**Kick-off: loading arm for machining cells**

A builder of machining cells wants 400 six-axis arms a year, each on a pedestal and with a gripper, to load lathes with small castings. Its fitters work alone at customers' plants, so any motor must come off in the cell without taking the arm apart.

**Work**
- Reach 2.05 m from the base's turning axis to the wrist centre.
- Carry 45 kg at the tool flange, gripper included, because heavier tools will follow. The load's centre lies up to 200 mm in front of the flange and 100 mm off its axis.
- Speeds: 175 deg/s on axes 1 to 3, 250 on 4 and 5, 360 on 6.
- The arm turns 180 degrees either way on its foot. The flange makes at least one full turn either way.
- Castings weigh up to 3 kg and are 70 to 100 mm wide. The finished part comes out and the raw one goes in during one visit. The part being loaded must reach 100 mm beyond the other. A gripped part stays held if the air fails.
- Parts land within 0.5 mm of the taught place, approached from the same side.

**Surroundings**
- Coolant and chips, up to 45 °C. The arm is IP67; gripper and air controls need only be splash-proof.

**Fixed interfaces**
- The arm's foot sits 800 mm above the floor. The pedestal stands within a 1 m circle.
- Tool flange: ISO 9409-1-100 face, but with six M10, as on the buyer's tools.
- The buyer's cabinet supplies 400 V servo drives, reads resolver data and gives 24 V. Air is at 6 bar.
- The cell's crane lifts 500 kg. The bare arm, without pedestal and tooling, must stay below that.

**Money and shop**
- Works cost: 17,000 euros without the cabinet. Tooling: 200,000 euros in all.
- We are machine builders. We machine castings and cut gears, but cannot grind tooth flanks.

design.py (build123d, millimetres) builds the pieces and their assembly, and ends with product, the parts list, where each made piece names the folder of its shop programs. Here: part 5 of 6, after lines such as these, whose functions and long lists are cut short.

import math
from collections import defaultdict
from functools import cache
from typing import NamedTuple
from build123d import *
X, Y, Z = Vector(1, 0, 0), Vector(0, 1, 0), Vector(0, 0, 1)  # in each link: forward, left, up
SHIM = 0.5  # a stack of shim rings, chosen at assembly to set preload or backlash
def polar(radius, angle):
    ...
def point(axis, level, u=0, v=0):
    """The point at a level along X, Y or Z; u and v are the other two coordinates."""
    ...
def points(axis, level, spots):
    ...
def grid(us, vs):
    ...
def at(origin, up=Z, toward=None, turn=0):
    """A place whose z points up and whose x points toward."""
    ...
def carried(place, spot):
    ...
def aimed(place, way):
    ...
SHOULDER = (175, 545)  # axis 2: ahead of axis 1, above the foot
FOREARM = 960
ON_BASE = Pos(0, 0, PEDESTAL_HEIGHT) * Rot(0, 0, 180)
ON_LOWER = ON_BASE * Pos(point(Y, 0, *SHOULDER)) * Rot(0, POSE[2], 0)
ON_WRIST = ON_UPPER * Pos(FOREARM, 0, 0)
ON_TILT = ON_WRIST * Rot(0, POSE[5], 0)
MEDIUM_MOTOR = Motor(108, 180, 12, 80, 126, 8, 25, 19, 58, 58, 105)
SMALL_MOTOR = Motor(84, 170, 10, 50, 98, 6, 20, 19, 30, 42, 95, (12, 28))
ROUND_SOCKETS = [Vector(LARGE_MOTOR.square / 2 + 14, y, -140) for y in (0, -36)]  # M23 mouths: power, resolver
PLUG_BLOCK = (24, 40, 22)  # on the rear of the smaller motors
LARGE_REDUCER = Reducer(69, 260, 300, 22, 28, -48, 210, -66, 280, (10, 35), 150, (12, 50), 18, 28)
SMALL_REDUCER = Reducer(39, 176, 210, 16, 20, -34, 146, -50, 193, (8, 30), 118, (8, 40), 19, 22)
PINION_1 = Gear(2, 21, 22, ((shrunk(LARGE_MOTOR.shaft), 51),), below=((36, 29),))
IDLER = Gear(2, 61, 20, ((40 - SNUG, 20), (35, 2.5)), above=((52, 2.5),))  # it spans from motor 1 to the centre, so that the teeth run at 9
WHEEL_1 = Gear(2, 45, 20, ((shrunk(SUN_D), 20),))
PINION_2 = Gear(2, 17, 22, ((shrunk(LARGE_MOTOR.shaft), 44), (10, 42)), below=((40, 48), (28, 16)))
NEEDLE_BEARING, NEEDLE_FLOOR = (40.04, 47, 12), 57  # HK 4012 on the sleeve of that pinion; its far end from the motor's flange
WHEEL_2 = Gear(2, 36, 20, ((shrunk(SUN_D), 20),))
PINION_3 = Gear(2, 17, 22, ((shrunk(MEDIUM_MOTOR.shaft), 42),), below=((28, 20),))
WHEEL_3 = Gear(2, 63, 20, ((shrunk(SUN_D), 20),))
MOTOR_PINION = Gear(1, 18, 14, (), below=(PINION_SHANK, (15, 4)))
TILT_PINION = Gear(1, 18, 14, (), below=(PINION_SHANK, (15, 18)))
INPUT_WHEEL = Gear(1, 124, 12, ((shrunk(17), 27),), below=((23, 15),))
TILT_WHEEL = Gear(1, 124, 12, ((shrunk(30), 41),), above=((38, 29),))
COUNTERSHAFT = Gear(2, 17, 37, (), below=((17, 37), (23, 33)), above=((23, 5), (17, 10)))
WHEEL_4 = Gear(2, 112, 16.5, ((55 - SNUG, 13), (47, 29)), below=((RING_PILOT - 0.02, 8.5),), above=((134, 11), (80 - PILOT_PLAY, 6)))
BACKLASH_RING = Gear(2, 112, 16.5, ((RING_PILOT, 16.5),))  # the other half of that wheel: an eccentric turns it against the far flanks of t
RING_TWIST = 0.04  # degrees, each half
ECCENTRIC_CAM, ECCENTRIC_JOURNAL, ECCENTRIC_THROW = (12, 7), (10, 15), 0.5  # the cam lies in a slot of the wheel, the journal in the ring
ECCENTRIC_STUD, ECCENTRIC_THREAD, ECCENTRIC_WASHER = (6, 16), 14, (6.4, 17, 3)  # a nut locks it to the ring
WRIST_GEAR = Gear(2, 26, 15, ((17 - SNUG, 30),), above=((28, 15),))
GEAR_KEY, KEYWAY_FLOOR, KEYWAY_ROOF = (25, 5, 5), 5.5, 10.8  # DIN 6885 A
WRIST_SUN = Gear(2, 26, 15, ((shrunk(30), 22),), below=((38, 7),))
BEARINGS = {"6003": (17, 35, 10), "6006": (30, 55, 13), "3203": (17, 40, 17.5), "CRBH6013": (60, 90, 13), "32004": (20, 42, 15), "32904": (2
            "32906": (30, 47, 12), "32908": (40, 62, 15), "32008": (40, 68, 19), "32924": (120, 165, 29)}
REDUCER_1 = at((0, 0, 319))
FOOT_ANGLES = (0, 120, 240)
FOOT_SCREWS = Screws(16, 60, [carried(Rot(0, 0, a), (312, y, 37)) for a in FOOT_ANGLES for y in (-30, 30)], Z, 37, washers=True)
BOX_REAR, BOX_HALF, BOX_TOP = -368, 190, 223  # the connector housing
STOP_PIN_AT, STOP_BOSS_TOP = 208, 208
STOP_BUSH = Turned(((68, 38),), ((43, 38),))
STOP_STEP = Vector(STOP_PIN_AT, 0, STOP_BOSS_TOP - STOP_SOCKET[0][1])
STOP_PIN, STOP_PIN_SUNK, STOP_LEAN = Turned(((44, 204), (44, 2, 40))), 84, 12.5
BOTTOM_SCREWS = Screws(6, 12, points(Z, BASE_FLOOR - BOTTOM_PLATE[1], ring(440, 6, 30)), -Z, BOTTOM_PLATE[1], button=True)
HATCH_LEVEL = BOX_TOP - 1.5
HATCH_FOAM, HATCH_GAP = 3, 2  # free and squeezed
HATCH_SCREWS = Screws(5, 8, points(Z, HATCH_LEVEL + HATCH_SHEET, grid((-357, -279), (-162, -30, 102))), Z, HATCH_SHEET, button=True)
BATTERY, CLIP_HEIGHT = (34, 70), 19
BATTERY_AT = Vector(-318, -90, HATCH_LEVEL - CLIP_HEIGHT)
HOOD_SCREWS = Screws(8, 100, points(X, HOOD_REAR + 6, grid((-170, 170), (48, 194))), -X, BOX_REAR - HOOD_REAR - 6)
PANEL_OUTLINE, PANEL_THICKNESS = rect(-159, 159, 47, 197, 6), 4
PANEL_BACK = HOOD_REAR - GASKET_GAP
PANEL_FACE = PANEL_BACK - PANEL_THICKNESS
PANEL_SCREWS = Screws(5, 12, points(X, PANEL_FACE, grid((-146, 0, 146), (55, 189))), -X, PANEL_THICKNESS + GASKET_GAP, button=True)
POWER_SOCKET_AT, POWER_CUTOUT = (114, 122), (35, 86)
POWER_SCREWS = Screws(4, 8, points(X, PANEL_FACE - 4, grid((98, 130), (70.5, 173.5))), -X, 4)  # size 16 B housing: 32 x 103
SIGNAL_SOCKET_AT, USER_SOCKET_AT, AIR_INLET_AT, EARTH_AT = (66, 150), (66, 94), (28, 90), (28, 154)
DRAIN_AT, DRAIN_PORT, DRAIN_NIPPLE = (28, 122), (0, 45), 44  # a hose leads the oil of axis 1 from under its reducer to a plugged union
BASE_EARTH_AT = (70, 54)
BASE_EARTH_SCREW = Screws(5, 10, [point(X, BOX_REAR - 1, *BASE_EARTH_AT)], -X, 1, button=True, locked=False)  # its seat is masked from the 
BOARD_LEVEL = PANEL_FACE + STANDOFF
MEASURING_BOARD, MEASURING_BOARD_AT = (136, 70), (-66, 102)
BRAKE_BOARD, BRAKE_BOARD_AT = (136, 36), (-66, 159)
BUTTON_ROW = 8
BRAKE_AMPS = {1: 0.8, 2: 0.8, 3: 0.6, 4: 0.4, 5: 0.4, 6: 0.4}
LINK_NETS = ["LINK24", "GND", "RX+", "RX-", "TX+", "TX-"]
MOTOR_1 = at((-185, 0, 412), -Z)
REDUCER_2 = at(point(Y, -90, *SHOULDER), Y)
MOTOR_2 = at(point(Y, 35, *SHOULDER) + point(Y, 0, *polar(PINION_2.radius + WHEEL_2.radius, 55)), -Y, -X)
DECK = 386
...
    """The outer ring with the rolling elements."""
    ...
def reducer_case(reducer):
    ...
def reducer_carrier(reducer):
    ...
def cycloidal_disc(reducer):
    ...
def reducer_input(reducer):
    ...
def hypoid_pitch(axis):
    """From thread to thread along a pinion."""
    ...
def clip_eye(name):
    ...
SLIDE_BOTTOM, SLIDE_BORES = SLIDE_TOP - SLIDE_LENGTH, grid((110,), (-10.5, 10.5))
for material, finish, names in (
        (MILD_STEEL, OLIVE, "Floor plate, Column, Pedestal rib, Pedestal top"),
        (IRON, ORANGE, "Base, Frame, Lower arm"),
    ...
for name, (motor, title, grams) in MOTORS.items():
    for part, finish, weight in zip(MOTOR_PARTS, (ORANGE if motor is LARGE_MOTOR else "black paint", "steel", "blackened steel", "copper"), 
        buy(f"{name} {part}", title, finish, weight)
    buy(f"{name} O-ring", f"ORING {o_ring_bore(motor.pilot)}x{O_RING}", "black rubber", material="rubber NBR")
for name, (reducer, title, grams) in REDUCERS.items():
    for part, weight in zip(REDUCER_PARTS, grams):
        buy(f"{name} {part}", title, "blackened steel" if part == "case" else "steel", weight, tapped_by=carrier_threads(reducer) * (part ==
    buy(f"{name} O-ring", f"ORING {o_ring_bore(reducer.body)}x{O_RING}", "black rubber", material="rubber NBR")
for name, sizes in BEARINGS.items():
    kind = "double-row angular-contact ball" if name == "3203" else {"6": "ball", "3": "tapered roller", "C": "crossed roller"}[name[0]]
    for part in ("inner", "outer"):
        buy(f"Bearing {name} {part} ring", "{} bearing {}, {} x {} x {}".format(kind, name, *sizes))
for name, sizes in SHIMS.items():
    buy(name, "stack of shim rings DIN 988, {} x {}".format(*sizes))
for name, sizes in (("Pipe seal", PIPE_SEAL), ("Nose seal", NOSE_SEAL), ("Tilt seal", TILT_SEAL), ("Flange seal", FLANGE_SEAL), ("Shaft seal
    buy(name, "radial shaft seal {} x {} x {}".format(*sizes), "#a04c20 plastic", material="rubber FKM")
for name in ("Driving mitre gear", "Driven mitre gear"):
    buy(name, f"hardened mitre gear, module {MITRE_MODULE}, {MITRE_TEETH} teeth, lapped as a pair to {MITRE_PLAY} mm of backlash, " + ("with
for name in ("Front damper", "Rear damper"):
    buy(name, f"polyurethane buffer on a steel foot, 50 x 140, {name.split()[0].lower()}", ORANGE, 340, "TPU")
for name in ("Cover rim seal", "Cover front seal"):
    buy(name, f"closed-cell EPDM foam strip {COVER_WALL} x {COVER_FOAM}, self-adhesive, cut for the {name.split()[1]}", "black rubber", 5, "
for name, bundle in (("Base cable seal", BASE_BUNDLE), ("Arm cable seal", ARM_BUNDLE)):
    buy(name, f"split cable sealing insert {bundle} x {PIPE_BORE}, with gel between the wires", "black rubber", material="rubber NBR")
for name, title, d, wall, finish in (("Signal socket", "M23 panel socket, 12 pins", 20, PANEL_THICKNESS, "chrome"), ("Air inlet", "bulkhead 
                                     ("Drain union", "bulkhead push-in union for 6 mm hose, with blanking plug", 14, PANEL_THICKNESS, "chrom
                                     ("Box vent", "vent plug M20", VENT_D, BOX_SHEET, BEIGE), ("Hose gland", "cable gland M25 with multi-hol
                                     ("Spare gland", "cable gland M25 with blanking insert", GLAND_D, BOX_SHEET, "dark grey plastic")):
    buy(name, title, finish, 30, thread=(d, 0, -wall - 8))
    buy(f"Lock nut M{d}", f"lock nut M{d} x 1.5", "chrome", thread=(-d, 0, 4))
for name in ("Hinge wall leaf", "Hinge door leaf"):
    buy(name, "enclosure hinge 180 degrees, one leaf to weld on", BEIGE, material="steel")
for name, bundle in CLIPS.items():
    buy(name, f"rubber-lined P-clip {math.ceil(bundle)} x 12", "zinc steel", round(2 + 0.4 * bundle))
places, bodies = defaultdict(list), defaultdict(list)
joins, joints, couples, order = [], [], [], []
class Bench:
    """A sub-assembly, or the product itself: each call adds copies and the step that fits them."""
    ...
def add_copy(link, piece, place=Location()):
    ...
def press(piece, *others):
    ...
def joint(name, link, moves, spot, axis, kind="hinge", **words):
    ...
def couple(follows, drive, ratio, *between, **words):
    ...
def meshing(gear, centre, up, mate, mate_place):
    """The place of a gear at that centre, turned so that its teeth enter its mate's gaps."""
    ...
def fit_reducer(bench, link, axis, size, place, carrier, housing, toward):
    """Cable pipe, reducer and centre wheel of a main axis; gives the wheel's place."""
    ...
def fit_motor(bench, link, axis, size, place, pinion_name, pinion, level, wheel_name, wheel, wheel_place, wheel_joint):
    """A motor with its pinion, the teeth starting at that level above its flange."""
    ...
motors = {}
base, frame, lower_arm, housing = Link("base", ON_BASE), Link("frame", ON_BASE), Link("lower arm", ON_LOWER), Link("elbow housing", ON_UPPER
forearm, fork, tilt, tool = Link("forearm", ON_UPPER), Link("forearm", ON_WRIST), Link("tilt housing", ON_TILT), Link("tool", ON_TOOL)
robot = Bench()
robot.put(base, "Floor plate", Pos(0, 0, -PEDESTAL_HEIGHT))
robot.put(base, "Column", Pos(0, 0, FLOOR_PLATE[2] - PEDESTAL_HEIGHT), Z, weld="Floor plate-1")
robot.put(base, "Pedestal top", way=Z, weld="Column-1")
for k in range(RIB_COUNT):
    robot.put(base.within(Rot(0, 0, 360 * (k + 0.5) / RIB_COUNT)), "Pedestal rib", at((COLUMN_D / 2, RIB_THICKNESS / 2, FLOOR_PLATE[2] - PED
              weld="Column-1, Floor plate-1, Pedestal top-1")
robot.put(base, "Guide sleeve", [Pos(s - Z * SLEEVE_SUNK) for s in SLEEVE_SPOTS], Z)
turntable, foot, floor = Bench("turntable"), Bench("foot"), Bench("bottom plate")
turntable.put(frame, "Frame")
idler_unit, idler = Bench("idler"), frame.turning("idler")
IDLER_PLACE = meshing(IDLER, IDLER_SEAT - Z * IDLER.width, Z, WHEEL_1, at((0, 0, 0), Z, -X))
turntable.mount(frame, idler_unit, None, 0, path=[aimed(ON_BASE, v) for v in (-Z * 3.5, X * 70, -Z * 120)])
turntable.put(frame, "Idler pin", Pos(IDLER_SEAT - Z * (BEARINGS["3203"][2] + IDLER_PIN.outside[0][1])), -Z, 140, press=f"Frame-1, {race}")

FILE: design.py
couple("idler", "reducer 1 input", -WHEEL_1.teeth / IDLER.teeth, "Idler-1", "Axis 1 wheel-1")
turntable.put(frame, "Needle bearing", MOTOR_2 * at(Z * NEEDLE_FLOOR, -Z), Y, 80, press="Frame-1")
fit_reducer(turntable, frame, 1, "Large reducer", REDUCER_1, base.within(REDUCER_1), "Frame-1", -X)
wheel_2 = fit_reducer(turntable, frame, 2, "Large reducer", REDUCER_2, lower_arm.within(CARRIER_2), "Frame-1", X)
turntable.put(lower_arm.within(CARRIER_2), "Port plug", Pos(OIL_PORT.mouths[0] + Z), -Z, 15)
foot.put(base, "Base")
foot.put(base, "Stop bush", Pos(STOP_STEP), Z, 80, press="Base-1")
foot.put(base.turning("stop pin"), "Stop pin", Pos(STOP_PIN_AT, 0, STOP_BOSS_TOP - STOP_PIN_SUNK), Z, 100, press="Stop bush-1")
joint("stop pin", base, "stop pin", STOP_STEP + Z * STOP_BUSH.length / 2, X, range=[-STOP_LEAN, STOP_LEAN], flexes="Stop bush-1")
turntable.mount(base, foot, -Z, 90)
turntable.screw(base, LARGE_REDUCER.carrier_screws.moved(REDUCER_1)._replace(washers=False))
drain = base.within(REDUCER_1 * at(OIL_PORT.mouths[0], -Z))
turntable.put(drain, "Drain nipple", way=Z, travel=45)
floor.put(base, "Bottom plate")
floor.put(base, "Tie bracket", BASE_TIE, Z, weld="Bottom plate-1")
turntable.mount(base, floor, -Z, 60)
turntable.screw(base, BOTTOM_SCREWS)
robot.mount(base, turntable, Z, 60)
for k, angle in enumerate(FOOT_ANGLES):
    robot.screw(base, FOOT_SCREWS._replace(seats=FOOT_SCREWS.seats[2 * k:2 * k + 2]), aside=Vector(polar(120, angle)))
robot.put(frame, "Base cable seal", at(Z * DECK, -Z), Z, 30)
ARM_SEAL_PLACE = at(point(Y, -23, *SHOULDER), -Y)
robot.put(frame, "Arm cable seal", ARM_SEAL_PLACE, words={"in_place": "opened"}, press="Cable pipe-2")
robot.put(frame, "Cable guide", Pos(0, 0, DECK), Z, 30)
robot.screw(frame, GUIDE_SCREWS, aside=(Y + 2 * Z) * 70)
robot.put(frame, "Cable guard", GUARD_PLACE, Y)
robot.screw(frame, GUARD_SCREW.moved(GUARD_PLACE))
fit_motor(robot, frame, 1, "Large motor", MOTOR_1, "Axis 1 pinion", PINION_1, 42, "Idler-1", IDLER, IDLER_PLACE, "idler")
fit_motor(robot, frame, 2, "Large motor", MOTOR_2, "Axis 2 pinion", PINION_2, 74, "Axis 2 wheel-1", WHEEL_2, wheel_2, "reducer 2 input")

# lower arm
arm = Bench("lower arm")
arm.put(lower_arm, "Lower arm")
arm_earth_screw = arm.screw(lower_arm, ARM_EARTH_SCREW)
for piece in ("Front damper", "Rear damper"):
    arm.put(lower_arm, piece, DAMPER_PLACE, Y)
arm.screw(lower_arm, DAMPER_SCREWS.moved(DAMPER_PLACE))
robot.mount(lower_arm, arm, -Y, 90)
robot.screw(lower_arm, LARGE_REDUCER.carrier_screws.moved(CARRIER_2))

# forearm: tube, bearings and tilt shaft in the nose
nose = Bench("forearm")
tilt_shaft, roll_shaft, countershaft = (housing.turning(body) for body in ("tilt shaft", "roll shaft", "countershaft"))
nose.put(housing, "Nose")
nose.put(housing, "Wave spring", at(point(X, COUNTER_SEAT + BEARINGS["6003"][2], *COUNTER_AT), X), -X, 80)
floating = nose.bearing(housing, "6003", at(point(X, COUNTER_SEAT, *COUNTER_AT), X), "countershaft", -X, travel=60)
front = nose.bearing(housing, "32924", at(X * NOSE_BEARINGS[1], X), "forearm", X, "Nose-1", 60)
nose.put(forearm, "Nose shim", at(X * (NOSE_BEARINGS[1] + BEARINGS["32924"][2]), X), X)
nose.put(housing, "Nose seal", at(X * (NOSE_TIP - NOSE_SEAL[2]), X), X, press="Nose-1")
nose.put(forearm, "Forearm tube", way=X, travel=160)
press("Forearm tube-1", front, nose.bearing(housing, "32924", at(X * NOSE_BEARINGS[0], X), "forearm", -X, "Nose-1", 90))
fast_half, set_half = (forearm.within(WHEEL_4_PLACE * Rot(0, 0, side * RING_TWIST)) for side in (1, -1))
ECCENTRIC_TURN = math.degrees(math.asin(polar(ECCENTRIC_AT.X, 2 * RING_TWIST)[1] / ECCENTRIC_THROW))
nose.put(fast_half, "Axis 4 wheel", way=-Z)
nose.screw(forearm, WHEEL_4_SCREWS.moved(WHEEL_4_PLACE))
nose.put(set_half, "Eccentric", at((ECCENTRIC_AT.X, 0, ECCENTRIC_CAM[1]), -Z, turn=-ECCENTRIC_TURN), -Z)
nose.put(set_half, "Backlash ring", Pos(0, 0, -BACKLASH_RING.width), -Z)
nose.put(set_half, "Eccentric washer", at(ECCENTRIC_AT, -Z), -Z, 20)
nose.put(set_half, "Eccentric nut", at(ECCENTRIC_AT - Z * ECCENTRIC_WASHER[2], -Z), -Z, 20)
nose.screw(fast_half, BACKLASH_SCREWS._replace(seats=RING_SEATS[:1] + RING_SEATS[2:]))  # finger tight in their locking patches, so that the ring finds the countershaft's teeth
nose.put(forearm, "Shaft seal", at(X * (TILT_BEARING + BEARINGS["6006"][2] + 1), X), -X, press="Axis 4 wheel-1")
rear = nose.bearing(forearm, "6006", at(X * TILT_BEARING, X), "tilt shaft", -X, "Axis 4 wheel-1")
nose.put(tilt_shaft, "Tilt shaft", at(X * TILT_PLANE, X), X, 640)
nose.put(forearm, "Shaft seal", at(X * (TUBE_END - BEARINGS["6006"][2] - 1), -X), X, press="Forearm tube-1")
press("Tilt shaft-1", rear, nose.bearing(forearm, "6006", at(X * TUBE_END, -X), "tilt shaft", X, "Forearm tube-1"))
nose.put(tilt_shaft, "Tilt wheel", at(X * TILT_PLANE, X), -X, press="Tilt shaft-1")
GEAR_PLACES = {axis: at(point(X, level, *PINION_AT[axis]), X, turn=KEY_TURNS[axis]) for axis, level in WRIST_PLANES.items()}
SUN_PLACES = {axis: meshing(WRIST_SUN, X * level, X, WRIST_GEAR, GEAR_PLACES[axis]) for axis, level in WRIST_PLANES.items()}
nose.put(fork.turning("tilt shaft"), "Wrist sun gear", SUN_PLACES[5], X, press="Tilt shaft-1")
nose.put(tilt_shaft, "Roll seal", at(X * (TILT_PLANE + TILT_SHAFT.length), -X), X, press="Tilt shaft-1")

# The roll shaft takes its front gear and bearing while its rear end stands on the anvil. The outer rings of its bearings and the countershaft's
# are push fits in their H7 seats, and the wave springs in front keep the rear ones on their shoulders.
roll = Bench("roll shaft")
COUNTER_WHEEL, ROLL_WHEEL = at(point(X, INPUT_PLANE, *COUNTER_AT), X), at(X * INPUT_PLANE, X)
roll.put(roll_shaft, "Roll shaft", at(X * (CASE_FLOOR - BEARINGS["6003"][2]), X, aimed(SUN_PLACES[6], X)))
roll_input = roll.put(roll_shaft, "Input wheel", ROLL_WHEEL, -X, press="Roll shaft-1")
press("Roll shaft-1", roll.bearing(housing, "6003", at(X * CASE_FLOOR, -X), "roll shaft", -X))
nose.mount(housing, roll, -X, ROLL_SHAFT.length)
KEY_PLACE, roll_end = at((KEYWAY_FLOOR, 0, WRIST_GEAR.blank.length / 2), X, Z), fork.turning("roll shaft").within(SUN_PLACES[6])
nose.put(roll_end, "Gear key", KEY_PLACE, X, 20)
roll_sun = nose.put(roll_end, "Wrist gear", way=Z, press="Roll shaft-1")
press("Roll shaft-1", nose.bearing(fork, "6003", at(X * GEAR_FLOOR, X), "roll shaft", X))

# elbow housing with its four drives
upper, counter = Bench("upper arm"), Bench("countershaft")
upper.put(housing, "Elbow housing")
wheel_3 = fit_reducer(upper, housing, 3, "Small reducer", REDUCER_3, lower_arm.within(CARRIER_3), "Elbow housing-1", MOTOR_3_WAY)
upper.put(housing, "Pipe bush", at(point(Y, PIPE_BUSH.outside[0][1] - 41, *ELBOW), -Y), Y, 30, glue="Elbow cable pipe-1")
upper.put(housing, "Tie bracket", HOUSING_TIE, Y, 130)
upper.screw(housing, HOUSING_TIE_SCREW)
counter.put(countershaft, "Countershaft", meshing(COUNTERSHAFT, point(X, COUNTER_PLANE, *COUNTER_AT), X, WHEEL_4, WHEEL_4_PLACE))
counter_input = counter.put(countershaft, "Input wheel", COUNTER_WHEEL, -X, press="Countershaft-1")
press("Countershaft-1", floating, counter.bearing(housing, "6003", at(point(X, CASE_FLOOR, *COUNTER_AT), -X), "countershaft", -X))
upper.mount(housing, counter, X, 80)
upper.put(housing, "Dowel", [at(s - X * DOWEL[1] / 2, X) for s in NOSE_DOWELS], X, press="Elbow housing-1")
upper.mount(housing, nose, X, 710)
upper.screw(housing, NOSE_SCREWS)
# The play of axis 4 is taken up in the closed case, before motors 5 and 6 go on: a key turns the eccentric through the opening of motor 6 and this screw
# locks the ring through that of motor 5; the forearm is then turned on by one screw at a time, and the other seven and the eccentric's nut are tightened there.
upper.screw(fast_half, BACKLASH_SCREWS._replace(seats=RING_SEATS[1:2]), aside=-Z * 290)
joint("countershaft", housing, "countershaft", COUNTER_WHEEL.position, X)
joint("tilt shaft", forearm, "tilt shaft", X * WHEEL_4_PLANE, X)
joint("roll shaft", forearm, "roll shaft", X * (FOREARM + GEAR_FLOOR), X)
couple("countershaft", "axis 4", -WHEEL_4.teeth / COUNTERSHAFT.teeth, "Countershaft-1", "Axis 4 wheel-1")

# wrist, built from its cover side. Each mesh has shims of its own: the cap shim sets the ring of axis 6 into its pinion, the hub shim
# that of axis 5, and the two mitre shims the mitre pair; the cover shim and a spindle shim then preload the bearings.
wrist, hub_unit, tilt_unit = Bench("wrist"), Bench("roll hub"), Bench("tilt unit")
hub, spindle = tilt.turning("roll hub"), tilt.turning("tool").within(at(X * FLANGE_TAIL, X, Z))
hub_unit.put(hub, "Roll hub", ROLL_HUB_PLACE)
hub_unit.put(hub, "Axis 6 hypoid ring gear", RING_PLACES[6], Y)
hub_unit.screw(hub, ROLL_RING_SCREWS.moved(RING_PLACES[6]))
hub_unit.put(hub, "Hub shim", at(Y * TILT_RIGHT, -Y), Y)
press("Roll hub-1", hub_unit.bearing(tilt, "CRBH6013", at(Y * TILT_RIGHT, Y), "roll hub", Y))  # its outer ring is a push fit in the H7 bore; the preload keeps it on its shoulder
hub_unit.put(hub, "Mitre shim", at(Y * MITRE_BACK, -Y), Y)
hub_unit.put(hub, "Driving mitre gear", at((0, 0, 0), Y), Y, press="Roll hub-1")
tilt_unit.put(tilt, "Tilt housing", TILT_PLACE)
neck = tilt_unit.bearing(tilt, "32906", at(X * FLANGE_BEARING, X), "tool", X, "Tilt housing-1")
tilt_unit.put(tilt, "Flange seal", at(X * (FLANGE_BEARING + BEARINGS["32906"][2] + 0.5), X), X, press="Tilt housing-1")
mitre = Bench("driven mitre gear")
mitre.put(tilt.turning("tool"), "Driven mitre gear", at((0, 0, 0), X, Z))
mitre.put(tilt.turning("tool"), "Mitre shim", at(X * FLANGE_SHOULDER, -X), X, 10)
tilt_unit.mount(tilt, mitre, None, 0, path=[aimed(ON_TILT, X * 30), aimed(ON_TILT, -Y * 100)])
press("Wrist side cover-1", tilt_unit.bearing(tilt, "32908", at(Y * RING_BACK, -Y), "forearm", Y, "Tilt housing-1"))
wrist.put(fork, "Wrist fork")
wrist.put(fork, "Wave spring", at(X * (GEAR_FLOOR + BEARINGS["6003"][2]), X), -X, 90)
press("Roll hub-1", wrist.bearing(fork, "32008", at(Y * ROLL_HUB_AT, Y), "roll hub", -Y, "Wrist fork-1"))
wrist.mount(fork, hub_unit, Y, 190)  # against an anvil behind the cone, before the cap goes on
wrist.put(fork, "Cap shim", at(Y * ROLL_HUB_AT, -Y), -Y)
wrist.put(fork, "Bearing cap", CAP_PLACE, -Y)
wrist.screw(fork, CAP_SCREWS.moved(CAP_PLACE))
wrist.put(fork, "Tilt seal", at(-Y * TILT_HALF, Y), Y, 130, press="Wrist fork-1")
wrist.mount(fork, tilt_unit, Y, 140)
wrist.put(fork, "Tilt seal", at(Y * TILT_HALF, -Y), Y, 70, press="Wrist fork-1")
wrist.put(spindle, "Tool flange", Pos(0, 0, -TOOL_FLANGE.start), Z, 160)
wrist.put(tilt.turning("tool"), "Spindle shim", at(-X * FLANGE_BEARING, X), -X)
press("Tool flange-1", neck, wrist.bearing(tilt, "32904", at(-X * FLANGE_BEARING, -X), "tool", -X, "Tilt housing-1"))
wrist.put(spindle, "End washer", Pos(END_SCREW.seats[0]), -Z)
wrist.screw(spindle, END_SCREW)
wrist.put(tilt, "Sealing cap", at(X * (FLANGE_TAIL - 3), -X), -X, press="Tilt housing-1")
joint("roll hub", tilt, "roll hub", Y * TILT_RIGHT, Y)
couple("roll hub", "axis 6", -1, "Driving mitre gear-1", "Driven mitre gear-1")
for axis, shaft, sun, driver in ((5, "tilt shaft", "Wrist sun gear-1", "axis 5"), (6, "roll shaft", roll_sun, "roll hub")):
    unit, sleeve, body = Bench(f"cartridge {axis}"), fork.within(CARTRIDGE_PLACES[axis]), f"hypoid pinion {axis}"
    pinion_link, tail, width = sleeve.turning(body), fork.turning(body).within(GEAR_PLACES[axis]), BEARINGS["32004"][2]
    cartridge = unit.put(sleeve, "Pinion cartridge")
    race = unit.bearing(sleeve, "32004", Pos(0, 0, CARTRIDGE.length - width), body, Z, cartridge)
    pinion = unit.put(pinion_link, f"Axis {axis} hypoid pinion", way=Z, travel=120)
    unit.put(pinion_link, "Cone spacer", Pos(0, 0, CARTRIDGE.length - width - CONE_SPACER.length), -Z, 110)
    unit.put(pinion_link, "Spindle shim", Pos(0, 0, CARTRIDGE_SCREWS.grip + width), -Z, 80)
    press(pinion, race, unit.bearing(sleeve, "32004", Pos(0, 0, CARTRIDGE_SCREWS.grip), body, -Z, cartridge, 80))
    if axis == 5:
        unit.put(pinion_link, "Gear spacer", Pos(0, 0, CARTRIDGE_SCREWS.grip - GEAR_SPACER.length), -Z)
    unit.put(tail, "Gear key", KEY_PLACE, words={"path": [aimed(tail.frame, v) for v in (X * 5, -Z * 40)]})
    unit.put(sleeve, "Cartridge shim", Pos(0, 0, CARTRIDGE_SCREWS.grip - SHIM), Z, 120)
    lead = math.copysign(HYPOID_STARTS[axis] * hypoid_pitch(axis), PINION_AT[axis][0])
    wrist.mount(sleeve, unit, -Z, 170, lead=lead, at=sleeve.frame.position)
    wrist.screw(sleeve, CARTRIDGE_SCREWS)
    gear = wrist.put(tail, "Wrist gear", way=-Z, press=pinion)
    wrist.put(tail, "End washer", Pos(END_SCREW.seats[0] + Z), -Z)
    wrist.screw(tail, END_SCREW.moved(Pos(Z)))
    joint(body, sleeve, body, Z * 30, Z)
    couple(body, driver, math.copysign(HYPOID_TEETH / HYPOID_STARTS[axis], lead), pinion, f"Axis {axis} hypoid ring gear-1", unit=True)
    couple(shaft, body, -1, sun, gear)
wrist.put(tilt, "Dowel", RING_PLACES[5] * Pos(TILT_RING_DOWEL), Y, press="Tilt housing-1")
wrist.put(tilt, "Axis 5 hypoid ring gear", RING_PLACES[5], Y)
wrist.screw(tilt, TILT_RING_SCREWS.moved(RING_PLACES[5]))
wrist.put(fork, "Cover shim", at(Y * RING_BACK, Y), Y)
wrist.put(fork, "Wrist side cover", way=Y)
wrist.screw(fork, SIDE_COVER_SCREWS)
upper.put(forearm, "Dowel", [at(s, X) for s in points(X, TUBE_END - DOWEL[1] / 2, WRIST_DOWELS)], X, press="Forearm tube-1")
upper.mount(fork, wrist, X, 80)
for way in (Y, -Y):
    upper.screw(fork, one_side(WRIST_SCREWS, way), aside=way * 120)
hook = Bench("hose bracket")
hook.put(fork, "Hose bracket", HOSE_BRACKET_PLACE)
hook.put(fork, "Hose hook", HOOK_PLACE, Y, weld="Hose bracket-1")
upper.mount(fork, hook, Y, 60)
upper.screw(fork, HOSE_BRACKET_SCREWS.moved(HOSE_BRACKET_PLACE))

fit_motor(upper, housing, 3, "Medium motor", MOTOR_3, "Axis 3 pinion", PINION_3, 37, "Axis 3 wheel-1", WHEEL_3, wheel_3, "reducer 3 input")
fit_motor(upper, housing, 4, "Small motor", WRIST_MOTORS[4], "Motor pinion", MOTOR_PINION, INPUT_PLANE - 1 - MOTOR_FACE, counter_input, INPUT_WHEEL, COUNTER_WHEEL, "countershaft")
fit_motor(upper, housing, 5, "Small motor", WRIST_MOTORS[5], "Tilt pinion", TILT_PINION, TILT_PLANE - 1 - MOTOR_FACE, "Tilt wheel-1", TILT_WHEEL, at(X * TILT_PLANE, X), "tilt shaft")
fit_motor(upper, housing, 6, "Small motor", WRIST_MOTORS[6], "Motor pinion", MOTOR_PINION, INPUT_PLANE - 1 - MOTOR_FACE, roll_input, INPUT_WHEEL, ROLL_WHEEL, "roll shaft")
for place in ELBOW_DAMPER_PLACES:
    upper.put(housing.within(place), "Elbow damper", way=Z, travel=20)
upper.put(housing, "Riser gland", Pos(RISER_SEAT), Z, 15)
upper.put(housing, "Breather", at(BREATHER_AT, X), X, 15)
upper.put(housing, "Filler plug", at(*HOUSING_PLUGS[0].mouths, Y), Y, 15)
for bench, link, plugs in ((upper, housing, [HOUSING_PLUGS[1], ELBOW_PLUG, ELBOW_FILLER]), (upper, fork, [*WRIST_PLUGS, CHAMBER_DRAINS]), (robot, frame, [*FRAME_PLUGS, *BARREL_PLUGS, BARREL_DRAIN])):
    for plug in plugs:
        bench.put(link, "Oil plug", [at(mouth, plug.up) for mouth in plug.mouths], plug.up, 60 if plug is BARREL_DRAIN else 15)
robot.mount(lower_arm, upper, Y, 70)
robot.screw(lower_arm, SMALL_REDUCER.carrier_screws.moved(CARRIER_3))

# hood, connector plate and boards
base_earth_screw = robot.screw(base, BASE_EARTH_SCREW)
robot.put(base, "Hood gasket", way=-X)
robot.put(base, "Base hood", way=-X)
robot.screw(base, HOOD_SCREWS)


def from_above(link, way):
    """The way into the open valve box: down, then against a wall."""
    return {"path": [aimed(link.frame, v) for v in (way * 20, Z * VALVE_BOX[2])]}


def fit_bulkhead(bench, link, piece, place, d, wall):
    name = bench.put(link.within(place), piece, way=Z, travel=20)
    bench.put(link.within(place), f"Lock nut M{d}", at(-Z * wall, -Z), words=from_above(link, aimed(place, -Z)))
    return name


panel, hatch = Bench("connector plate"), Bench("battery hatch")
MEASURING_BOARD_PLACE, BRAKE_BOARD_PLACE = (at(point(X, BOARD_LEVEL, *spot), X) for spot in (MEASURING_BOARD_AT, BRAKE_BOARD_AT))
panel.put(base, "Connector plate")
panel.put(base, "Standoff", [at(s, X) for s in points(X, PANEL_FACE, STANDOFF_SPOTS)], -X, 20, press="Connector plate-1")
panel.put(base, "Button membrane", at(point(X, PANEL_FACE, *BRAKE_BOARD_AT) + Z * BUTTON_ROW, -X), -X, glue="Connector plate-1")
panel.put(base, "Power socket", way=-X)
panel.screw(base, POWER_SCREWS)
for piece, spot, d in (("Signal socket", SIGNAL_SOCKET_AT, 20), ("Signal socket", USER_SOCKET_AT, 20), ("Air inlet", AIR_INLET_AT, 14), ("Drain union", DRAIN_AT, 14)):
    fit_bulkhead(panel, base, piece, at(point(X, PANEL_FACE, *spot), -X), d, PANEL_THICKNESS)
earth_screw = panel.screw(base, EARTH_SCREW)
panel.put(base, "Earth nut", at(point(X, PANEL_FACE, *EARTH_AT), -X), -X, 12)
panel.put(base, "Measuring board", MEASURING_BOARD_PLACE, X)
panel.put(base, "Brake release board", BRAKE_BOARD_PLACE, X)
panel.screw(base, BOARD_SCREWS)

# valve box
for piece, screws in (("Right bracket", RIGHT_BRACKET_SCREWS), ("Left bracket", LEFT_BRACKET_SCREWS), ("Adapter plate", RIGHT_EDGE_SCREWS)):
    robot.put(housing, piece, way=screws.up)
    robot.screw(housing, screws)
robot.screw(housing, LEFT_EDGE_SCREWS)
case, door, box = Bench("valve box"), Bench("door"), housing.within(Pos(VALVE_BOX_AT))
case.put(box, "Valve box")
for place, piece in zip(PORT_PLACES, ["Port plate"] * 3 + ["Conduit flange"]):
    case.put(box.within(place), piece, Pos(0, 0, -BOX_SHEET), words=from_above(box, aimed(place, -Z)))
    case.screw(box.within(place), PORT_SCREWS)
case.put(box, "Latch keeper", at((LATCH_AT, LEFT_WALL - BOX_SHEET, DOOR_TOP - HANDLE_DEPTH + KEEPER[3]), -Z, Y), words=from_above(box, -Y), weld="Valve box-1")
case.put(box, "Clinch nut", [p * at(mouth, Y) for p in HINGE_PLACES for mouth in HINGE_SCREWS.tapped().mouths], words=from_above(box, Y), press="Valve box-1")
fit_bulkhead(case, box, "Box vent", VENT_PLACE, VENT_D, BOX_SHEET)
for place, piece in zip(GLAND_PLACES, ("Hose gland", "Spare gland", "Spare gland")):
    fit_bulkhead(case, box, piece, place, GLAND_D, BOX_SHEET)
robot.mount(box, case, Z, 40)
robot.screw(housing, VALVE_BOX_SCREWS)
robot.put(housing, "Riser sleeve", at((*RISER_AT, BOX_FLOOR + 2), -Z), Z, 170, press="Adapter plate-1")
for piece, spot, screws in (("Valve manifold", MANIFOLD_AT, FLOOR_SCREWS[1]), ("Pressure regulator", REGULATOR_AT, FLOOR_SCREWS[2])):
    robot.put(housing, piece, Pos(spot), Z, 170)
    robot.screw(housing, screws)
pressure_port = housing.within(at(MANIFOLD_AT + PRESSURE_PORT.mouths[0], PRESSURE_PORT.up))
robot.put(pressure_port, "Pressure switch", words=from_above(housing, PRESSURE_PORT.up))

# the harness is laid; then everything is closed
low, low_tie = Bench("bracket cover"), lower_arm.within(HAND_HOLE_AT * COVER_TIE)
low.put(lower_arm, "Bracket cover", HAND_HOLE_AT)
low.put(low_tie, "Tie bracket", way=Z)
low.screw(low_tie, ARM_TIE_SCREWS)
low.put(low_tie, "Bracket nut", [Pos(x, 0, TIE_SHEET) for x in TIE_HOLES], Z, 12)
robot.mount(lower_arm, low, Y, 40)
robot.screw(lower_arm, BRACKET_COVER_SCREWS.moved(HAND_HOLE_AT))
robot.put(base, "Panel gasket", way=-X)
robot.mount(base, panel, -X, 90)
robot.screw(base, PANEL_SCREWS)
hatch.put(base, "Battery hatch")
hatch.put(base, "Battery clip", [Pos(BATTERY_AT + Y * y) for y in (-20, 20)], -Z, weld="Battery hatch-1")
hatch.put(base, "Battery", Pos(BATTERY_AT), Y, 90, clamp="Battery clip-1, Battery clip-2")
robot.put(base, "Hatch gasket", Pos(0, 0, HATCH_LEVEL - HATCH_GAP), Z)
robot.mount(base, hatch, Z, 50)
robot.screw(base, HATCH_SCREWS)
robot.put(lower_arm, "Cable bridge", words={"path": [aimed(ON_LOWER, move) for move in (Y * 30, Z * 200, -Y * 90)]})
robot.screw(lower_arm, BRIDGE_SCREWS)
for piece, screws in (("Shoulder cap", SHOULDER_CAP_SCREWS), ("Elbow cap", ELBOW_CAP_SCREWS)):
    robot.put(lower_arm, piece, way=-Y)
    robot.screw(lower_arm, screws)
unit = Bench("motor cover")
unit.put(housing, "Motor cover")
unit.put(housing, "Cover rim seal", way=-Y, travel=20, glue="Motor cover-1")
unit.put(housing, "Cover front seal", way=X, travel=20, glue="Motor cover-1")
robot.mount(housing, unit, Y, 290)
robot.screw(housing, COVER_SCREWS)
robot.screw(housing, APRON_SCREW)
robot.screw(housing, SCALLOP_SCREW, aside=Y * 30, spare=2)

# gripper: two slides back to back, each with a parallel gripper
hand, air_drives, carriages, switches, clips = Bench("gripper frame"), [], [], {}, {}


def fit_switch(bench, link, name, piece, *path):
    switches[name] = link, bench.put(link, piece, words={"path": [aimed(link.frame, move) for move in path]}), SWITCH_OUTLETS[piece]
    tip = math.sqrt(GROOVE ** 2 - SWITCH_SCREW.outside[0][0] ** 2) / 2
    bench.put(link, "Switch screw", Pos(SWITCH_THREAD.mouths[0].X, 0, SWITCH_SCREW.length - tip), Z, 10)


def fit_clip(link, name, piece):
    clips[name] = link, clip_eye(piece), robot.put(link, piece, way=Z, travel=30)
    robot.screw(link, CLIP_SCREW)


hand.put(tool, "Tool plate")
hand.put(tool, "Diamond pin", Pos(FLANGE_CIRCLE / 2, 0, -DOWEL[1] / 2), Z, press="Tool plate-1")
for side, angle, out, far in (("front", 0, 0, -1), ("rear", 180, SLIDE_STROKE, 1)):
    leg, unit, head = tool.within(Rot(0, 0, angle)), Bench(f"{side} slide unit"), Bench(f"{side} gripper")
    carriage = leg.turning(f"{side} carriage").within(Pos(0, 0, -out))
    slide = [add_copy(leg, "Slide body"), add_copy(carriage, "Slide table")]
    unit.step(leg, slide)
    for name, level, rising in (("out", PISTON_AT - SLIDE_STROKE, 1), ("in", PISTON_AT, -1)):
        groove = leg.within(at((SLIDE_GROOVES[0], far * (SLIDE_HALF - GROOVE_SUNK), level), Y * far, Z * rising))
        fit_switch(unit, groove, f"{side} slide {name}", "Slide switch", X * rising * (SLIDE_TOP - level + SWITCH[0]))
    unit.put(leg, "Side plate", way=-X)
    unit.screw(leg, SLIDE_SCREWS)
    unit.put(leg, "Stop plate", way=Z)
    unit.screw(leg, STOP_PLATE_SCREWS)
    unit.put(leg, "Shock absorber", Pos(ABSORBER_AT, 0, SLIDE_TOP), Z)
    unit.put(leg, f"Lock nut M{ABSORBER_D}", Pos(ABSORBER_AT, 0, SLIDE_TOP + PLATE), Z, 100)
    hand.mount(leg, unit, X, 100)
    unit = Bench(f"{side} hand")
    unit.put(carriage, "Carriage plate")
    for y, way in ((0, Y), (-100, -Y)):
        unit.put(carriage, "Gusset", Pos(0, y, 0), way)
    unit.screw(carriage, GUSSET_SCREWS)
    jaws = [carriage.turning(f"{side} {name} jaw").within(Pos(GRIPPER_AT) * Rot(0, 0, half_turn)) for name, half_turn in (("outer", 0), ("inner", 180))]
    gripper = [add_copy(carriage, "Gripper body", Pos(GRIPPER_AT)), *[add_copy(jaw, "Gripper jaw") for jaw in jaws]]
    head.step(carriage, gripper)
    groove = carriage.within(at(GRIPPER_AT + (20, far * (GRIPPER[1] / 2 - GROOVE_SUNK), GRIPPER_GROOVES[0]), Y * far))
    fit_switch(head, groove, f"{side} jaws", "Gripper switch", X * 32, Z * 20)
    ports = carriage.within(Pos(GRIPPER_AT) * CHECK_VALVE_PLACES[far])
    head.put(ports, "Check valve", way=Z)
    head.screw(ports, CHECK_VALVE_SCREWS)
    head.put(carriage, "Mount plate", way=Z)
    head.screw(carriage, GRIPPER_SCREWS.moved(Pos(GRIPPER_AT)))
    unit.mount(carriage, head, -Z, 40)
    unit.screw(carriage, MOUNT_SCREWS)
    joint(f"{side} slide", leg, carriage.body, Vector(TABLE_BACK, 0, SLIDE_BOTTOM), -Z, "slide", range=[-out, SLIDE_STROKE - out])
    for jaw in jaws:
        finger = jaw.within(Pos(FINGER_AT))
        unit.put(jaw, "Jaw carrier", way=X)
        unit.screw(jaw, CARRIER_SCREWS)
        unit.put(finger, "Finger", way=-Z)
        unit.screw(finger, FINGER_SCREWS)
        for place in PAD_PLACES:
            unit.put(finger, "Finger pad", place, -X, 20)
            unit.screw(finger, PAD_SCREWS.moved(place))
        joint(jaw.body, jaw.turning(carriage.body), jaw.body, Vector(0, *JAW_RODS[0]), X, "slide", range=JAW_TRAVEL)
    couple(jaws[1].body, jaws[0].body, 1, gripper[2], gripper[1], unit=True)
    air_drives += [{"joint": f"{side} slide", "by": slide, "rated": 310, "peak": 375, "speed": 300}, {"joint": jaws[0].body, "by": gripper[:2], "rated": 490, "peak": 590, "speed": 100}]
    carriages.append((side, far, leg, carriage, unit))
hand.screw(tool, TOP_SCREWS)
swivel = tool.turning("swivel")
hand.step(tool, [add_copy(tool, "Swivel rotor"), add_copy(swivel, "Swivel stator")], Z, 100)
hand.screw(tool, SWIVEL_SCREWS)
joint("swivel", tool, swivel.body, Z * SWIVEL_ROTOR.length / 2, Z)
robot.mount(tool, hand, -Z, 120)
robot.screw(tool, TOOL_SCREWS)
robot.put(swivel, "Swivel stay", way=-Y, travel=20)
robot.screw(swivel, STAY_SCREWS)
loops = [{"between": [swivel.body, fork.body], "at": carried(ON_WRIST, -Y * (SWIVEL_REACH + STAY_THICKNESS / 2)), "axis": aimed(ON_WRIST, Y)}]
robot.put(tool, "Tie plate", way=Y, travel=130)

robot.screw(tool, LOWER_SCREWS)
for side, far, leg, carriage, unit in carriages:
    robot.mount(carriage, unit, X, 260)
    robot.screw(carriage, CARRIAGE_SCREWS, aside=Y * 150)
    fit_clip(leg.within(FRAME_CLIPS[far]), f"{side} frame", "Bundle clip")
    fit_clip(carriage.within(CARRIAGE_CLIPS[far]), f"{side} carriage", "Lead clip")
fit_clip(fork.within(HOOK_PLACE * WRIST_CLIP), "wrist", "Hose clip")

# the hoses are laid; the door closes the valve box
lid = box.turning("door")
latch = lid.within(Pos(*HANDLE_AT, DOOR_TOP))
door.put(lid, "Box door", at(Z * DOOR_TOP, -Z, -X))
for place in HINGE_PLACES:
    leaves = [add_copy(lid, "Hinge door leaf", place), add_copy(box, "Hinge wall leaf", place)]
    door.step(box, leaves, -Y, 30)
    joins.append([leaves[0], "Box door-1", "weld"])
door.put(lid, "Door seal", Pos(0, 0, DOOR_INSIDE - DOOR_SEAL), -Z, glue="Box door-1")
handle = [add_copy(latch, "Swing handle"), add_copy(latch.turning("latch"), "Latch lever", Pos(LATCH_AT, 0, 0))]
door.step(latch, handle, Z, 30)
door.screw(latch, HANDLE_SCREWS)
robot.put(latch.turning("latch"), "Latch cam", Pos(LATCH_AT, 0, 0), words=from_above(box, -Y))  # it is screwed to its spindle with the door open, then turned under the keeper
robot.mount(box, door, Z, 50)
joint("latch", latch, "latch", X * LATCH_AT, Z, range=[0, 90], holds_by=handle)
joint("door", box, "door", HINGE_PLACES[0].position, X, range=[0, 180], after={"latch": 90}, holds_by="hand")
for place in HINGE_PLACES:
    robot.screw(box, HINGE_SCREWS.moved(place))


# ---------------------------------------------------------------- wiring

def resolver_nets(axis):
    return [*[f"{winding}_{leg}" for winding in ("EXC", f"SIN{axis}", f"COS{axis}") for leg in "PN"], "SCREEN"]


def end(link, copy, by, spot, out, row, **words):
    return {"on": copy, "by": by, "at": carried(link.frame, spot), "out": aimed(link.frame, out), "row": aimed(link.frame, row), **words}


def hold(link, spot, along, **words):
    return {"at": carried(link.frame, spot), "along": aimed(link.frame, along), **words}


def tie(link, place, copy, bundle):
    return hold(link.within(place), (TIE_BRACKET[2] / 2, 0, TIE_BRACKET[1] + bundle / 2 + 0.5), X, tie=copy)


def led(link, *spots):
    return [carried(link.frame, spot) for spot in spots]


def sleeved(*via):
    return {"via": via, "cover": "braid"}


def panel_end(copy, by, spot, depth, pins=(), columns=3, pitch=3):
    """The inner side of a socket in the connector plate, its pins in a grid."""
    rows, level = math.ceil(len(pins) / columns), PANEL_FACE + depth
    spots = {pin: carried(ON_BASE, point(X, level, spot[0] + (k % columns - (columns - 1) / 2) * pitch, spot[1] + (k // columns - (rows - 1) / 2) * pitch)) for k, pin in enumerate(pins)}
    return end(base, copy, by, point(X, level, *spot), X, Y, **({"pins": spots} if pins else {}))


# Supplies, all from the controller in its own cabinet; its stop circuit cuts the drives and the release line, and the brakes close.
#   400 V three-phase, one drive for each motor (MOTOR_WIRES gives the current at rated torque): Power socket > U, V, W of motors 1 to 6
#   24 V release line, 3.4 A, and 24 V for the buttons, fused 5 A: Power socket > Brake release board > the six brakes
#   24 V, 0.2 A, with RS-422: Signal socket-1 > Measuring board > six resolver cables, screened to the Connector plate; with the controller off, the 3.6 V Battery pulses the resolvers
#   24 V, 0.5 A, with IO-Link: Signal socket-2 > Valve manifold; air at 6 bar: Air inlet > Pressure regulator > Valve manifold > Dress pack > swivel > slides > check valves > grippers
#   24 V from the Valve manifold's inputs: Pressure switch (air on), and through the swivel's rings two Slide switches on each slide (in, out), a Gripper switch on each gripper (open, part gripped)
#   Protective earth: Power socket > Connector plate, > Base, > Lower arm, and > each motor, each by its own wire; covers and tie brackets are screwed to unpainted faces
MOTOR_WIRES = {1: ("AWG10", 21), 2: ("AWG10", 21), 3: ("AWG16", 8), 4: ("AWG20", 3.2), 5: ("AWG20", 3.2), 6: ("AWG20", 3.2)}
PHASES = {"U": "black", "V": "brown", "W": "grey"}
CORES = ("red", "black", "yellow", "blue", "white", "green", "grey")
BRAKE_SUPPLY = (("RELEASE", "orange"), ("GND", "blue"), ("PUSH24", "red"), ("GND", "blue"))
USER_NETS = ("L+", "VALVE24", "L-", "C/Q", "VALVE0")
POWER_PINS = [*[f"{phase}{axis}" for axis in MOTOR_WIRES for phase in PHASES], *[f"PE{pin}" for pin in range(9)], *[f"B{pin}" for pin in range(1, 5)]]
motor_links = {1: frame.within(MOTOR_1), 2: frame.within(MOTOR_2), 3: housing.within(MOTOR_3), **{axis: housing.within(place) for axis, place in WRIST_MOTORS.items()}}
manifold, regulator = housing.within(Pos(MANIFOLD_AT)), housing.within(Pos(REGULATOR_AT))

ends = {"power": {**panel_end("Power socket-1", "ferrule", POWER_SOCKET_AT, 18, POWER_PINS, 4, 8), "amps": 40, "mm2": 6},
        "user": panel_end("Signal socket-2", "solder", USER_SOCKET_AT, 11, "12345"),
        "air": panel_end("Air inlet-1", "fitting", AIR_INLET_AT, 11),
        "earth": end(base, earth_screw, "ring M5", point(X, PANEL_BACK, *EARTH_AT), -Z, X),
        "base earth": end(base, base_earth_screw, "ring M5", point(X, BOX_REAR, *BASE_EARTH_AT), Z, -X),
        "arm earth": end(lower_arm, arm_earth_screw, "ring M5", ARM_EARTH_AT, Z, -Y),
        "brake supply": {"board": "Brake release board-1", "ref": "J1"},
        "brakes": {"board": "Brake release board-1", "ref": "J2"},
        "valves": end(manifold, "Valve manifold-1", "M12 5", (20, -54, 14), -Y, X, fitted_in_place=True),
        "regulator": end(regulator, "Pressure regulator-1", "fitting", (0, -21, 28), -Y, X, fitted_in_place=True)}
wires = [["PE", "power.PE0", "earth.1", "AWG10 PTFE flex green-yellow"], ["PE", "power.PE7", "base earth.1", "AWG10 PTFE flex green-yellow"],
         ["PE", "power.PE8", "arm earth.1", f"{MOTOR_WIRES[3][0]} PTFE flex 600 V green-yellow"],
         *[[net, f"power.B{pin}", f"brake supply.{pin}", f"AWG18 flex {colour}", sum(BRAKE_AMPS.values())] for pin, (net, colour) in enumerate(BRAKE_SUPPLY, 1)]]
cables = [{"kind": "5x0.25 robot cable", "d": 5, "from": "user", "to": "valves", "cores": [[net, str(pin), str(pin), colour, 0.5] for pin, (net, colour) in enumerate(zip(USER_NETS, CORES), 1)]},
          {"kind": "PU hose 6x4", "d": 6, "from": "air", "to": "regulator"}]
for axis, (size, amps) in MOTOR_WIRES.items():
    link, stator, power, signal = motor_links[axis], motors[axis][0], f"motor {axis}", f"resolver {axis}"
    rear = -(MEDIUM_MOTOR if axis == 3 else SMALL_MOTOR).length - PLUG_BLOCK[2] / 2
    plugs = zip(("M23 8", "M23 12"), ROUND_SOCKETS) if axis < 3 else (("Mini-Fit 2x4", (0, -9, rear)), ("Micro-Fit 2x4", (0, 11, rear)))
    for name, (by, mouth) in zip((power, signal), plugs):
        ends[name] = end(link, stator, by, mouth, X, Y, keyed="branch length and label", **({"amps": 30, "mm2": 6} if by == "M23 8" else {}))
    ends[f"input {axis}"] = {"board": "Measuring board-1", "ref": f"J{axis}", "keyed": "numbered on board and lead"}
    wires += [[f"{phase}{axis}", f"power.{phase}{axis}", f"{power}.{pin}", f"{size} PTFE flex 600 V {colour}", amps] for pin, (phase, colour) in enumerate(PHASES.items(), 1)]
    wires += [["PE", f"power.PE{axis}", f"{power}.4", f"{size} PTFE flex 600 V green-yellow"],
              [f"BRAKE{axis}", f"brakes.{axis}", f"{power}.5", "AWG22 PTFE flex 600 V red", BRAKE_AMPS[axis]], ["GND", f"brakes.{axis + 6}", f"{power}.6", "AWG22 PTFE flex 600 V blue", BRAKE_AMPS[axis]]]
    cables.append({"kind": "7x0.14 screened robot cable: three twisted pairs and a drain wire", "d": 4.4, "from": f"input {axis}", "to": signal,
                   "cores": [[net, str(pin), str(pin), colour, 0.02] for pin, (net, colour) in enumerate(zip(resolver_nets(axis), CORES), 1)]})

holds = {"mains": hold(base, (-385, 108, 122), X), "inputs": hold(base, (-375, -78, 84), X), "outputs": hold(base, (-400, -34, 146), X), "rear": hold(base, (-270, 0, 70), X),
         "floor": tie(base, BASE_TIE, "Tie bracket-1", BASE_BUNDLE),
         "guide": hold(frame, Z * (DECK - 7), Z, by="Base cable seal-1"), "deck": hold(frame, Z * (DECK + 44), Z), "shoulder": hold(frame.within(ARM_SEAL_PLACE), Z * 7, Z, by="Arm cable seal-1"),
         "arm low": tie(lower_arm, HAND_HOLE_AT * COVER_TIE, "Tie bracket-3", ARM_BUNDLE),
         "arm high": hold(lower_arm, sum(points(Y, BRIDGE_LEVEL - ARM_BUNDLE / 2, BRIDGE_SPOTS), Vector()) / 2, Z, by="Cable bridge-1"),
         "elbow": tie(housing, HOUSING_TIE, "Tie bracket-2", ARM_BUNDLE), "fork": hold(housing, (0, 20, ELBOW[1]), Y), "wrist": hold(housing, (-70, -20, -50), -X),
         "riser": hold(housing, (*RISER_AT, 70), Z), **{f"{name} gland": hold(housing, RISER_SEAT + (x, 0, 18), Z, by="Riser gland-1") for name, (_, x) in RISER_WAYS.items()}}
runs = [["power", 63, "mains"], ["earth", 130, "mains"], ["base earth", 130, "mains"], sleeved("mains", 175, "rear"), ["user", 205, "rear"], ["air", 195, "rear"],
        ["brake supply", 43, "outputs"], ["brakes", 44, "outputs"], sleeved("outputs", 165, "rear"),
        *[[f"input {axis}", length, "inputs"] for axis, length in zip(MOTOR_WIRES, (82, 82, 73, 73, 82, 78))], sleeved("inputs", 145, "rear"),
        sleeved("rear", 83, "floor", 535, *led(base, (-100, 0, 30), (-30, 0, 40), (0, 0, 130), (0, 0, 240)), "guide", 51, "deck", 300,
                *led(frame, (40, 0, 515), (130, 14, 545)), "shoulder", 472, *led(frame, (175, -160, 545)), *led(lower_arm, (0, -225, 60), (0, -222, 180)), "arm low", 394, "arm high", 390,
                *led(lower_arm, (0, -198, 830), (0, -150, 900), (0, -60, 900)), "elbow", 28, "fork"),
        ["arm low", 362, *led(lower_arm, (40, -222, 160), (48, -216, 70)), "arm earth"],
        sleeved("deck", 145, *led(frame, (-5, -14, 500)), "motor 1"), ["deck", 150, *led(frame, (-5, 34, 500)), "resolver 1"],
        sleeved("deck", 280, *led(frame, (-10, 70, 490), (5, 160, 560)), "motor 2"), ["deck", 310, *led(frame, (-10, 70, 520), (5, 160, 590)), "resolver 2"],
        sleeved("fork", 210, *led(housing, (0, 120, -172)), "motor 3"), ["fork", 215, *led(housing, (0, 120, -172)), "resolver 3"],
        sleeved("fork", 225, *led(housing, (10, 50, -135), (0, 0, -80)), "wrist"),
        *[["wrist", length, f"{name} {axis}"] for name, lengths in (("motor", (95, 120, 150)), ("resolver", (95, 120, 130))) for axis, length in zip(WRIST_MOTORS, lengths)],
        ["fork", 350, *led(housing, (30, 40, -135), (30, -40, -50), (-20, -102, 20)), "riser"],
        ["riser", 73, "cable gland", 115, "valves"], ["riser", 73, "hose gland", 170, "regulator"]]
harnesses = [
    {"name": "Manipulator", "after": "Pressure regulator-1", "ends": ends, "holds": holds, "runs": runs, "wires": wires, "cables": cables},
    {"name": "Controller link", "after": "Measuring board-1",
     "ends": {"socket": panel_end("Signal socket-1", "solder", SIGNAL_SOCKET_AT, 11, "123456"), "board": {"board": "Measuring board-1", "ref": "J7"}},
     "runs": [["socket", 140, *led(base, (-405, 30, 140)), "board"]],
     "cables": [{"kind": "6x0.14 screened cable, in twisted pairs", "d": 4.4, "from": "socket", "to": "board",
                 "cores": [[net, str(pin), str(pin), colour, 0.2] for pin, (net, colour) in enumerate(zip(LINK_NETS, CORES), 1)]}]},
    {"name": "Battery lead", "after": "Pressure regulator-1",
     "ends": {"pack": end(base, "Battery-1", "JST XH 2", BATTERY_AT + Y * BATTERY[1] / 2, Y, X), "board": {"board": "Measuring board-1", "ref": "J8"}},
     "runs": [{"via": ["pack", 300, *led(base, (-330, -20, 170), (-390, -110, 150)), "board"], "cover": "twisted"}],
     "wires": [["VBAT", "pack.1", "board.1", "AWG24 red", 0.01], ["GND", "pack.2", "board.2", "AWG24 black", 0.01]]}]


def hose(name, after, start, length, finish, way=(), d=4, bore=2.5):
    harnesses.append({"name": name, "after": after, "ends": {"in": start, "out": finish}, "runs": [["in", length, *way, "out"]],
                      "cables": [{"kind": f"PU hose {d}x{bore}", "d": d, "from": "in", "to": "out"}]})


hose("Oil drain", "Pressure regulator-1", end(drain, "Drain nipple-1", "fitting", Z * DRAIN_NIPPLE, Z, X), 520, panel_end("Drain union-1", "fitting", DRAIN_AT, 11), led(base, (-70, 45, 140), (-300, 30, 125)), d=6, bore=4)

# Two hoses from each valve and the cable of the switches go to the swivel in one sleeve, with a slack loop for axis 4 and a bow for axis 5
hose("Valve supply", "Pressure regulator-1", end(regulator, "Pressure regulator-1", "fitting", (21, 0, 28), X, Y), 53, end(manifold, "Valve manifold-1", "fitting", (-40, -40, 14), -X, Y), d=6, bore=4)


def signal_cable(start, finish, outputs, d=SWITCH_LEAD):
    """The supply of the switches, and a core for each output."""
    cores = zip(("L+", "L-", *outputs), ("brown", "blue", "black", "white", "green", "yellow", "grey", "pink", "red", "violet"))
    return {"kind": f"{2 + len(outputs)}x0.14 robot cable", "d": d, "from": start, "to": finish,
            "cores": [[net.upper().replace(" ", "_"), str(pin), str(pin), colour, 0.1] for pin, (net, colour) in zip((1, 3, 4, 2, *range(5, 11)), cores)]}


harnesses.append({"name": "Pressure lead", "after": "Pressure switch-1", "cables": [signal_cable("inputs", "switch", ["air on"])], "runs": [["inputs", 80, "switch"]],
                  "ends": {"inputs": end(manifold, "Valve manifold-1", "spring", (-40, 44, 48), -X, Y, pitch=3.5), "switch": end(pressure_port, "Pressure switch-1", "lead", Z * 34, Z, X)}})
air_ends = {"inputs": end(manifold, "Valve manifold-1", "spring", (0, 44, 58), Z, X, pitch=3.5), "swivel": end(swivel, "Swivel stator-1", "lead", SWIVEL_OUTLET, Z, X, pitch=1)}
air_cables, signals = [{"kind": "PU hose 4x2.5", "d": 4, "from": f"valve {n}", "to": "swivel"} for n in range(1, 9)], []
clip_holds = {name: hold(link, eye, X, by=copy) for name, (link, eye, copy) in clips.items()}
air_holds = {"gland": hold(box.within(GLAND_PLACES[0]), Z * 4, Z, by="Hose gland-1"), "wrist": clip_holds["wrist"]}
air_runs = [{"via": ["gland", 1500, *led(housing, (310, -10, 235), (420, -200, 90), (540, -200, 30), (610, -20, 125), (690, 125, 30)), "wrist", 245,
                     *led(tool, (-45, 135, 150)), "swivel"], "cover": "grey braid"},
            sleeved("inputs", 220, "gland")]
for k, (side, far, leg, carriage, _) in enumerate(carriages):
    inner, outer, jaws, fixed, moving = (f"{side} {name}" for name in ("slide in", "slide out", "jaws", "frame", "carriage"))
    outputs, lead_ends = {inner: [inner], outer: [outer], jaws: [f"{side} open", f"{side} gripped"]}, {}
    lead_runs = [sleeved("sockets", 175, *led(leg, (46, far * 68, -190), (64, far * 67, -213)), fixed), [fixed, 105, inner],
                 [fixed, 135, *led(leg, (82, far * 66, -135), (100, far * 44, -138), (108, far * 35, -165)), outer],
                 [fixed, 295, *led(leg, (100, far * 66, -65 - k * SLIDE_STROKE / 2)), moving, 140, jaws]]
    for name, x, length in zip(outputs, SWITCH_SOCKETS, (68, 59, 55)):
        link, copy, outlet = switches[name]
        lead_ends[name] = end(link, copy, "lead", *outlet, Y)
        lead_ends[f"{name} plug"] = end(leg, "Swivel rotor-1", "M8 4", (x, far * SWITCH_SOCKETS_AT, 0), -Z, X, keyed="numbered on swivel and lead")
        lead_runs.append([f"{name} plug", length, "sockets"])
        signals += outputs[name]
    harnesses.append({"name": f"{side.capitalize()} switch leads", "after": "Hose clip-1", "ends": lead_ends, "runs": lead_runs,
                      "holds": {"sockets": hold(leg, (42, far * SWITCH_SOCKETS_AT, -84), Z), **{name: clip_holds[name] for name in (fixed, moving)}},
                      "cables": [signal_cable(f"{name} plug", name, nets) for name, nets in outputs.items()]})
    for n, ((u, v), y) in enumerate(zip(grid((-1, 1), (-1, 1)), AIR_PORTS), 4 * k + 1):
        air_ends[f"valve {n}"] = end(manifold, "Valve manifold-1", "fitting", (40, 40 * k - 29 + 10 * u, 14 + 6 * v), X, Y)
        air_runs.append([f"valve {n}", 182 - 3 * v, "gland"])
        hose(f"Slide inlet {n}", "Swivel rotor-1", end(leg, "Swivel rotor-1", "fitting", (AIR_PORTS_AT, y, -PLATE - 4), -Z, Y), 52,
             end(leg, f"Slide body-{k + 1}", "fitting", (FRAME_HALF, y, SIDE_WINDOWS[0]), -X, Y))
    for n, u in enumerate((-1, 1), 2 * k + 1):
        hose(f"Gripper inlet {n}", f"Slide table-{k + 1}", end(carriage, f"Slide table-{k + 1}", "fitting", (FRAME_HALF + 2, far * (20 - 5 * u), SLIDE_BOTTOM - 6), -X, Y), 215 + 20 * u,
             end(carriage, f"Check valve-{k + 1}", "fitting", GRIPPER_AT + carried(CHECK_VALVE_PLACES[far], (7 * u, 0, CHECK_VALVE[2])), Y * far, X),
             led(carriage, (38 - 5 * u, far * 50, -281), (66, far * (86 + 5 * u), -298)))
air_cables.append(signal_cable("inputs", "swivel", signals, 6))
harnesses.append({"name": "Dress pack", "after": "Hose clip-1", "ends": air_ends, "holds": air_holds, "runs": air_runs, "cables": air_cables})


def close_sizes(cuts, *turned, position=0.05):
    """Seats and dowel holes are held to their size and to their place, since they set the centres of the gears; turned fits are (place, diameter, size)."""
    fits = [(mouth - cut.up * cut.depth / 2, getattr(cut, "island", 0) or cut.d, "h6" if getattr(cut, "island", 0) else getattr(cut, "size", "H7"))
            for cut in cuts if getattr(cut, "fit", False) or getattr(cut, "reamed", False) for mouth in cut.mouths]
    return {"general": "ISO 2768-mK", "features": [{"at": spot, "d": d, "size": size, "position": position} for spot, d, size in (*fits, *turned)]}


def turned_fits(steps, size, *indices, start=0):
    return [(Z * (start + sum(step[1] for step in steps[:k]) + steps[k][1] / 2), steps[k][0], size) for k in indices]

tolerances = {
    **{name: close_sizes(cuts, position=zone) for name, cuts, zone in (("Base", BASE_CUTS, 0.1), ("Frame", FRAME_CUTS, 0.1), ("Lower arm", LOWER_ARM_CUTS, 0.15), ("Elbow housing", HOUSING_CUTS, 0.06))},
    **{name: close_sizes(cuts) for name, cuts in (("Nose", NOSE_CUTS), ("Wrist fork", FORK_CUTS), ("Wrist side cover", SIDE_COVER_CUTS))},
    "Tool plate": close_sizes(TOOL_PLATE.cuts[1:], (Z * TOOL_PLATE.end / 2, TOOL_PLATE.cuts[0].island, "h8"), position=0.03),
    "Forearm tube": close_sizes(TUBE_CUTS, (X * NOSE_BEARINGS[1], BEARINGS["32924"][0], "js6"), position=0.08),
    "Tilt housing": close_sizes([cut._replace(fit=True) for cut in TILT_CUTS[:4:2]], *turned_fits(TILT_HOUSING.inside, "H7", 0, 3), *turned_fits(TILT_HOUSING.outside, "js6", 3)),
    "Pinion cartridge": close_sizes([], *turned_fits(CARTRIDGE.inside, "JS7", 0, 2), *turned_fits(CARTRIDGE.outside, "js6", 1)),
    "Roll hub": close_sizes([], *turned_fits(ROLL_HUB.outside, "js6", 0, 3, 4)),
    "Tool flange": close_sizes(FLANGE_CUTS, *turned_fits(TOOL_FLANGE.blank.outside, "js6", 0, 4, start=TOOL_FLANGE.start), *turned_fits(TOOL_FLANGE.inside, "H7", 1, start=TOOL_FLANGE.start), position=0.04)}


def copies(piece, shape):
    return [place * shape for place in places[piece]]


if __name__ == "__main__":
    assembly = Compound(children=[
        *copies("Floor plate", make_floor_plate()),  # Floor plate
        *copies("Column", make_column()),  # Column
        *copies("Pedestal top", make_pedestal_top()),  # Pedestal top
        *copies("Pedestal rib", make_pedestal_rib()),  # Pedestal rib
        *copies("Guide sleeve", make_guide_sleeve()),  # Guide sleeve
        *copies("Frame", make_frame()),  # Frame
        *copies("Idler", make_idler()),  # Idler
        *copies("Idler pin", make_idler_pin()),  # Idler pin
        *copies("Bearing 3203 outer ring", outer_ring("3203")),  # Bearing 3203 outer ring
        *copies("Bearing 3203 inner ring", inner_ring("3203")),  # Bearing 3203 inner ring
        *copies("Cable pipe", make_cable_pipe()),  # Cable pipe
        *copies("Large reducer input", reducer_input(LARGE_REDUCER)),  # Large reducer input
        *copies("Large reducer carrier", reducer_carrier(LARGE_REDUCER)),  # Large reducer carrier
        *copies("Large reducer case", reducer_case(LARGE_REDUCER)),  # Large reducer case
        *copies("Large reducer disc", cycloidal_disc(LARGE_REDUCER)),  # Large reducer disc
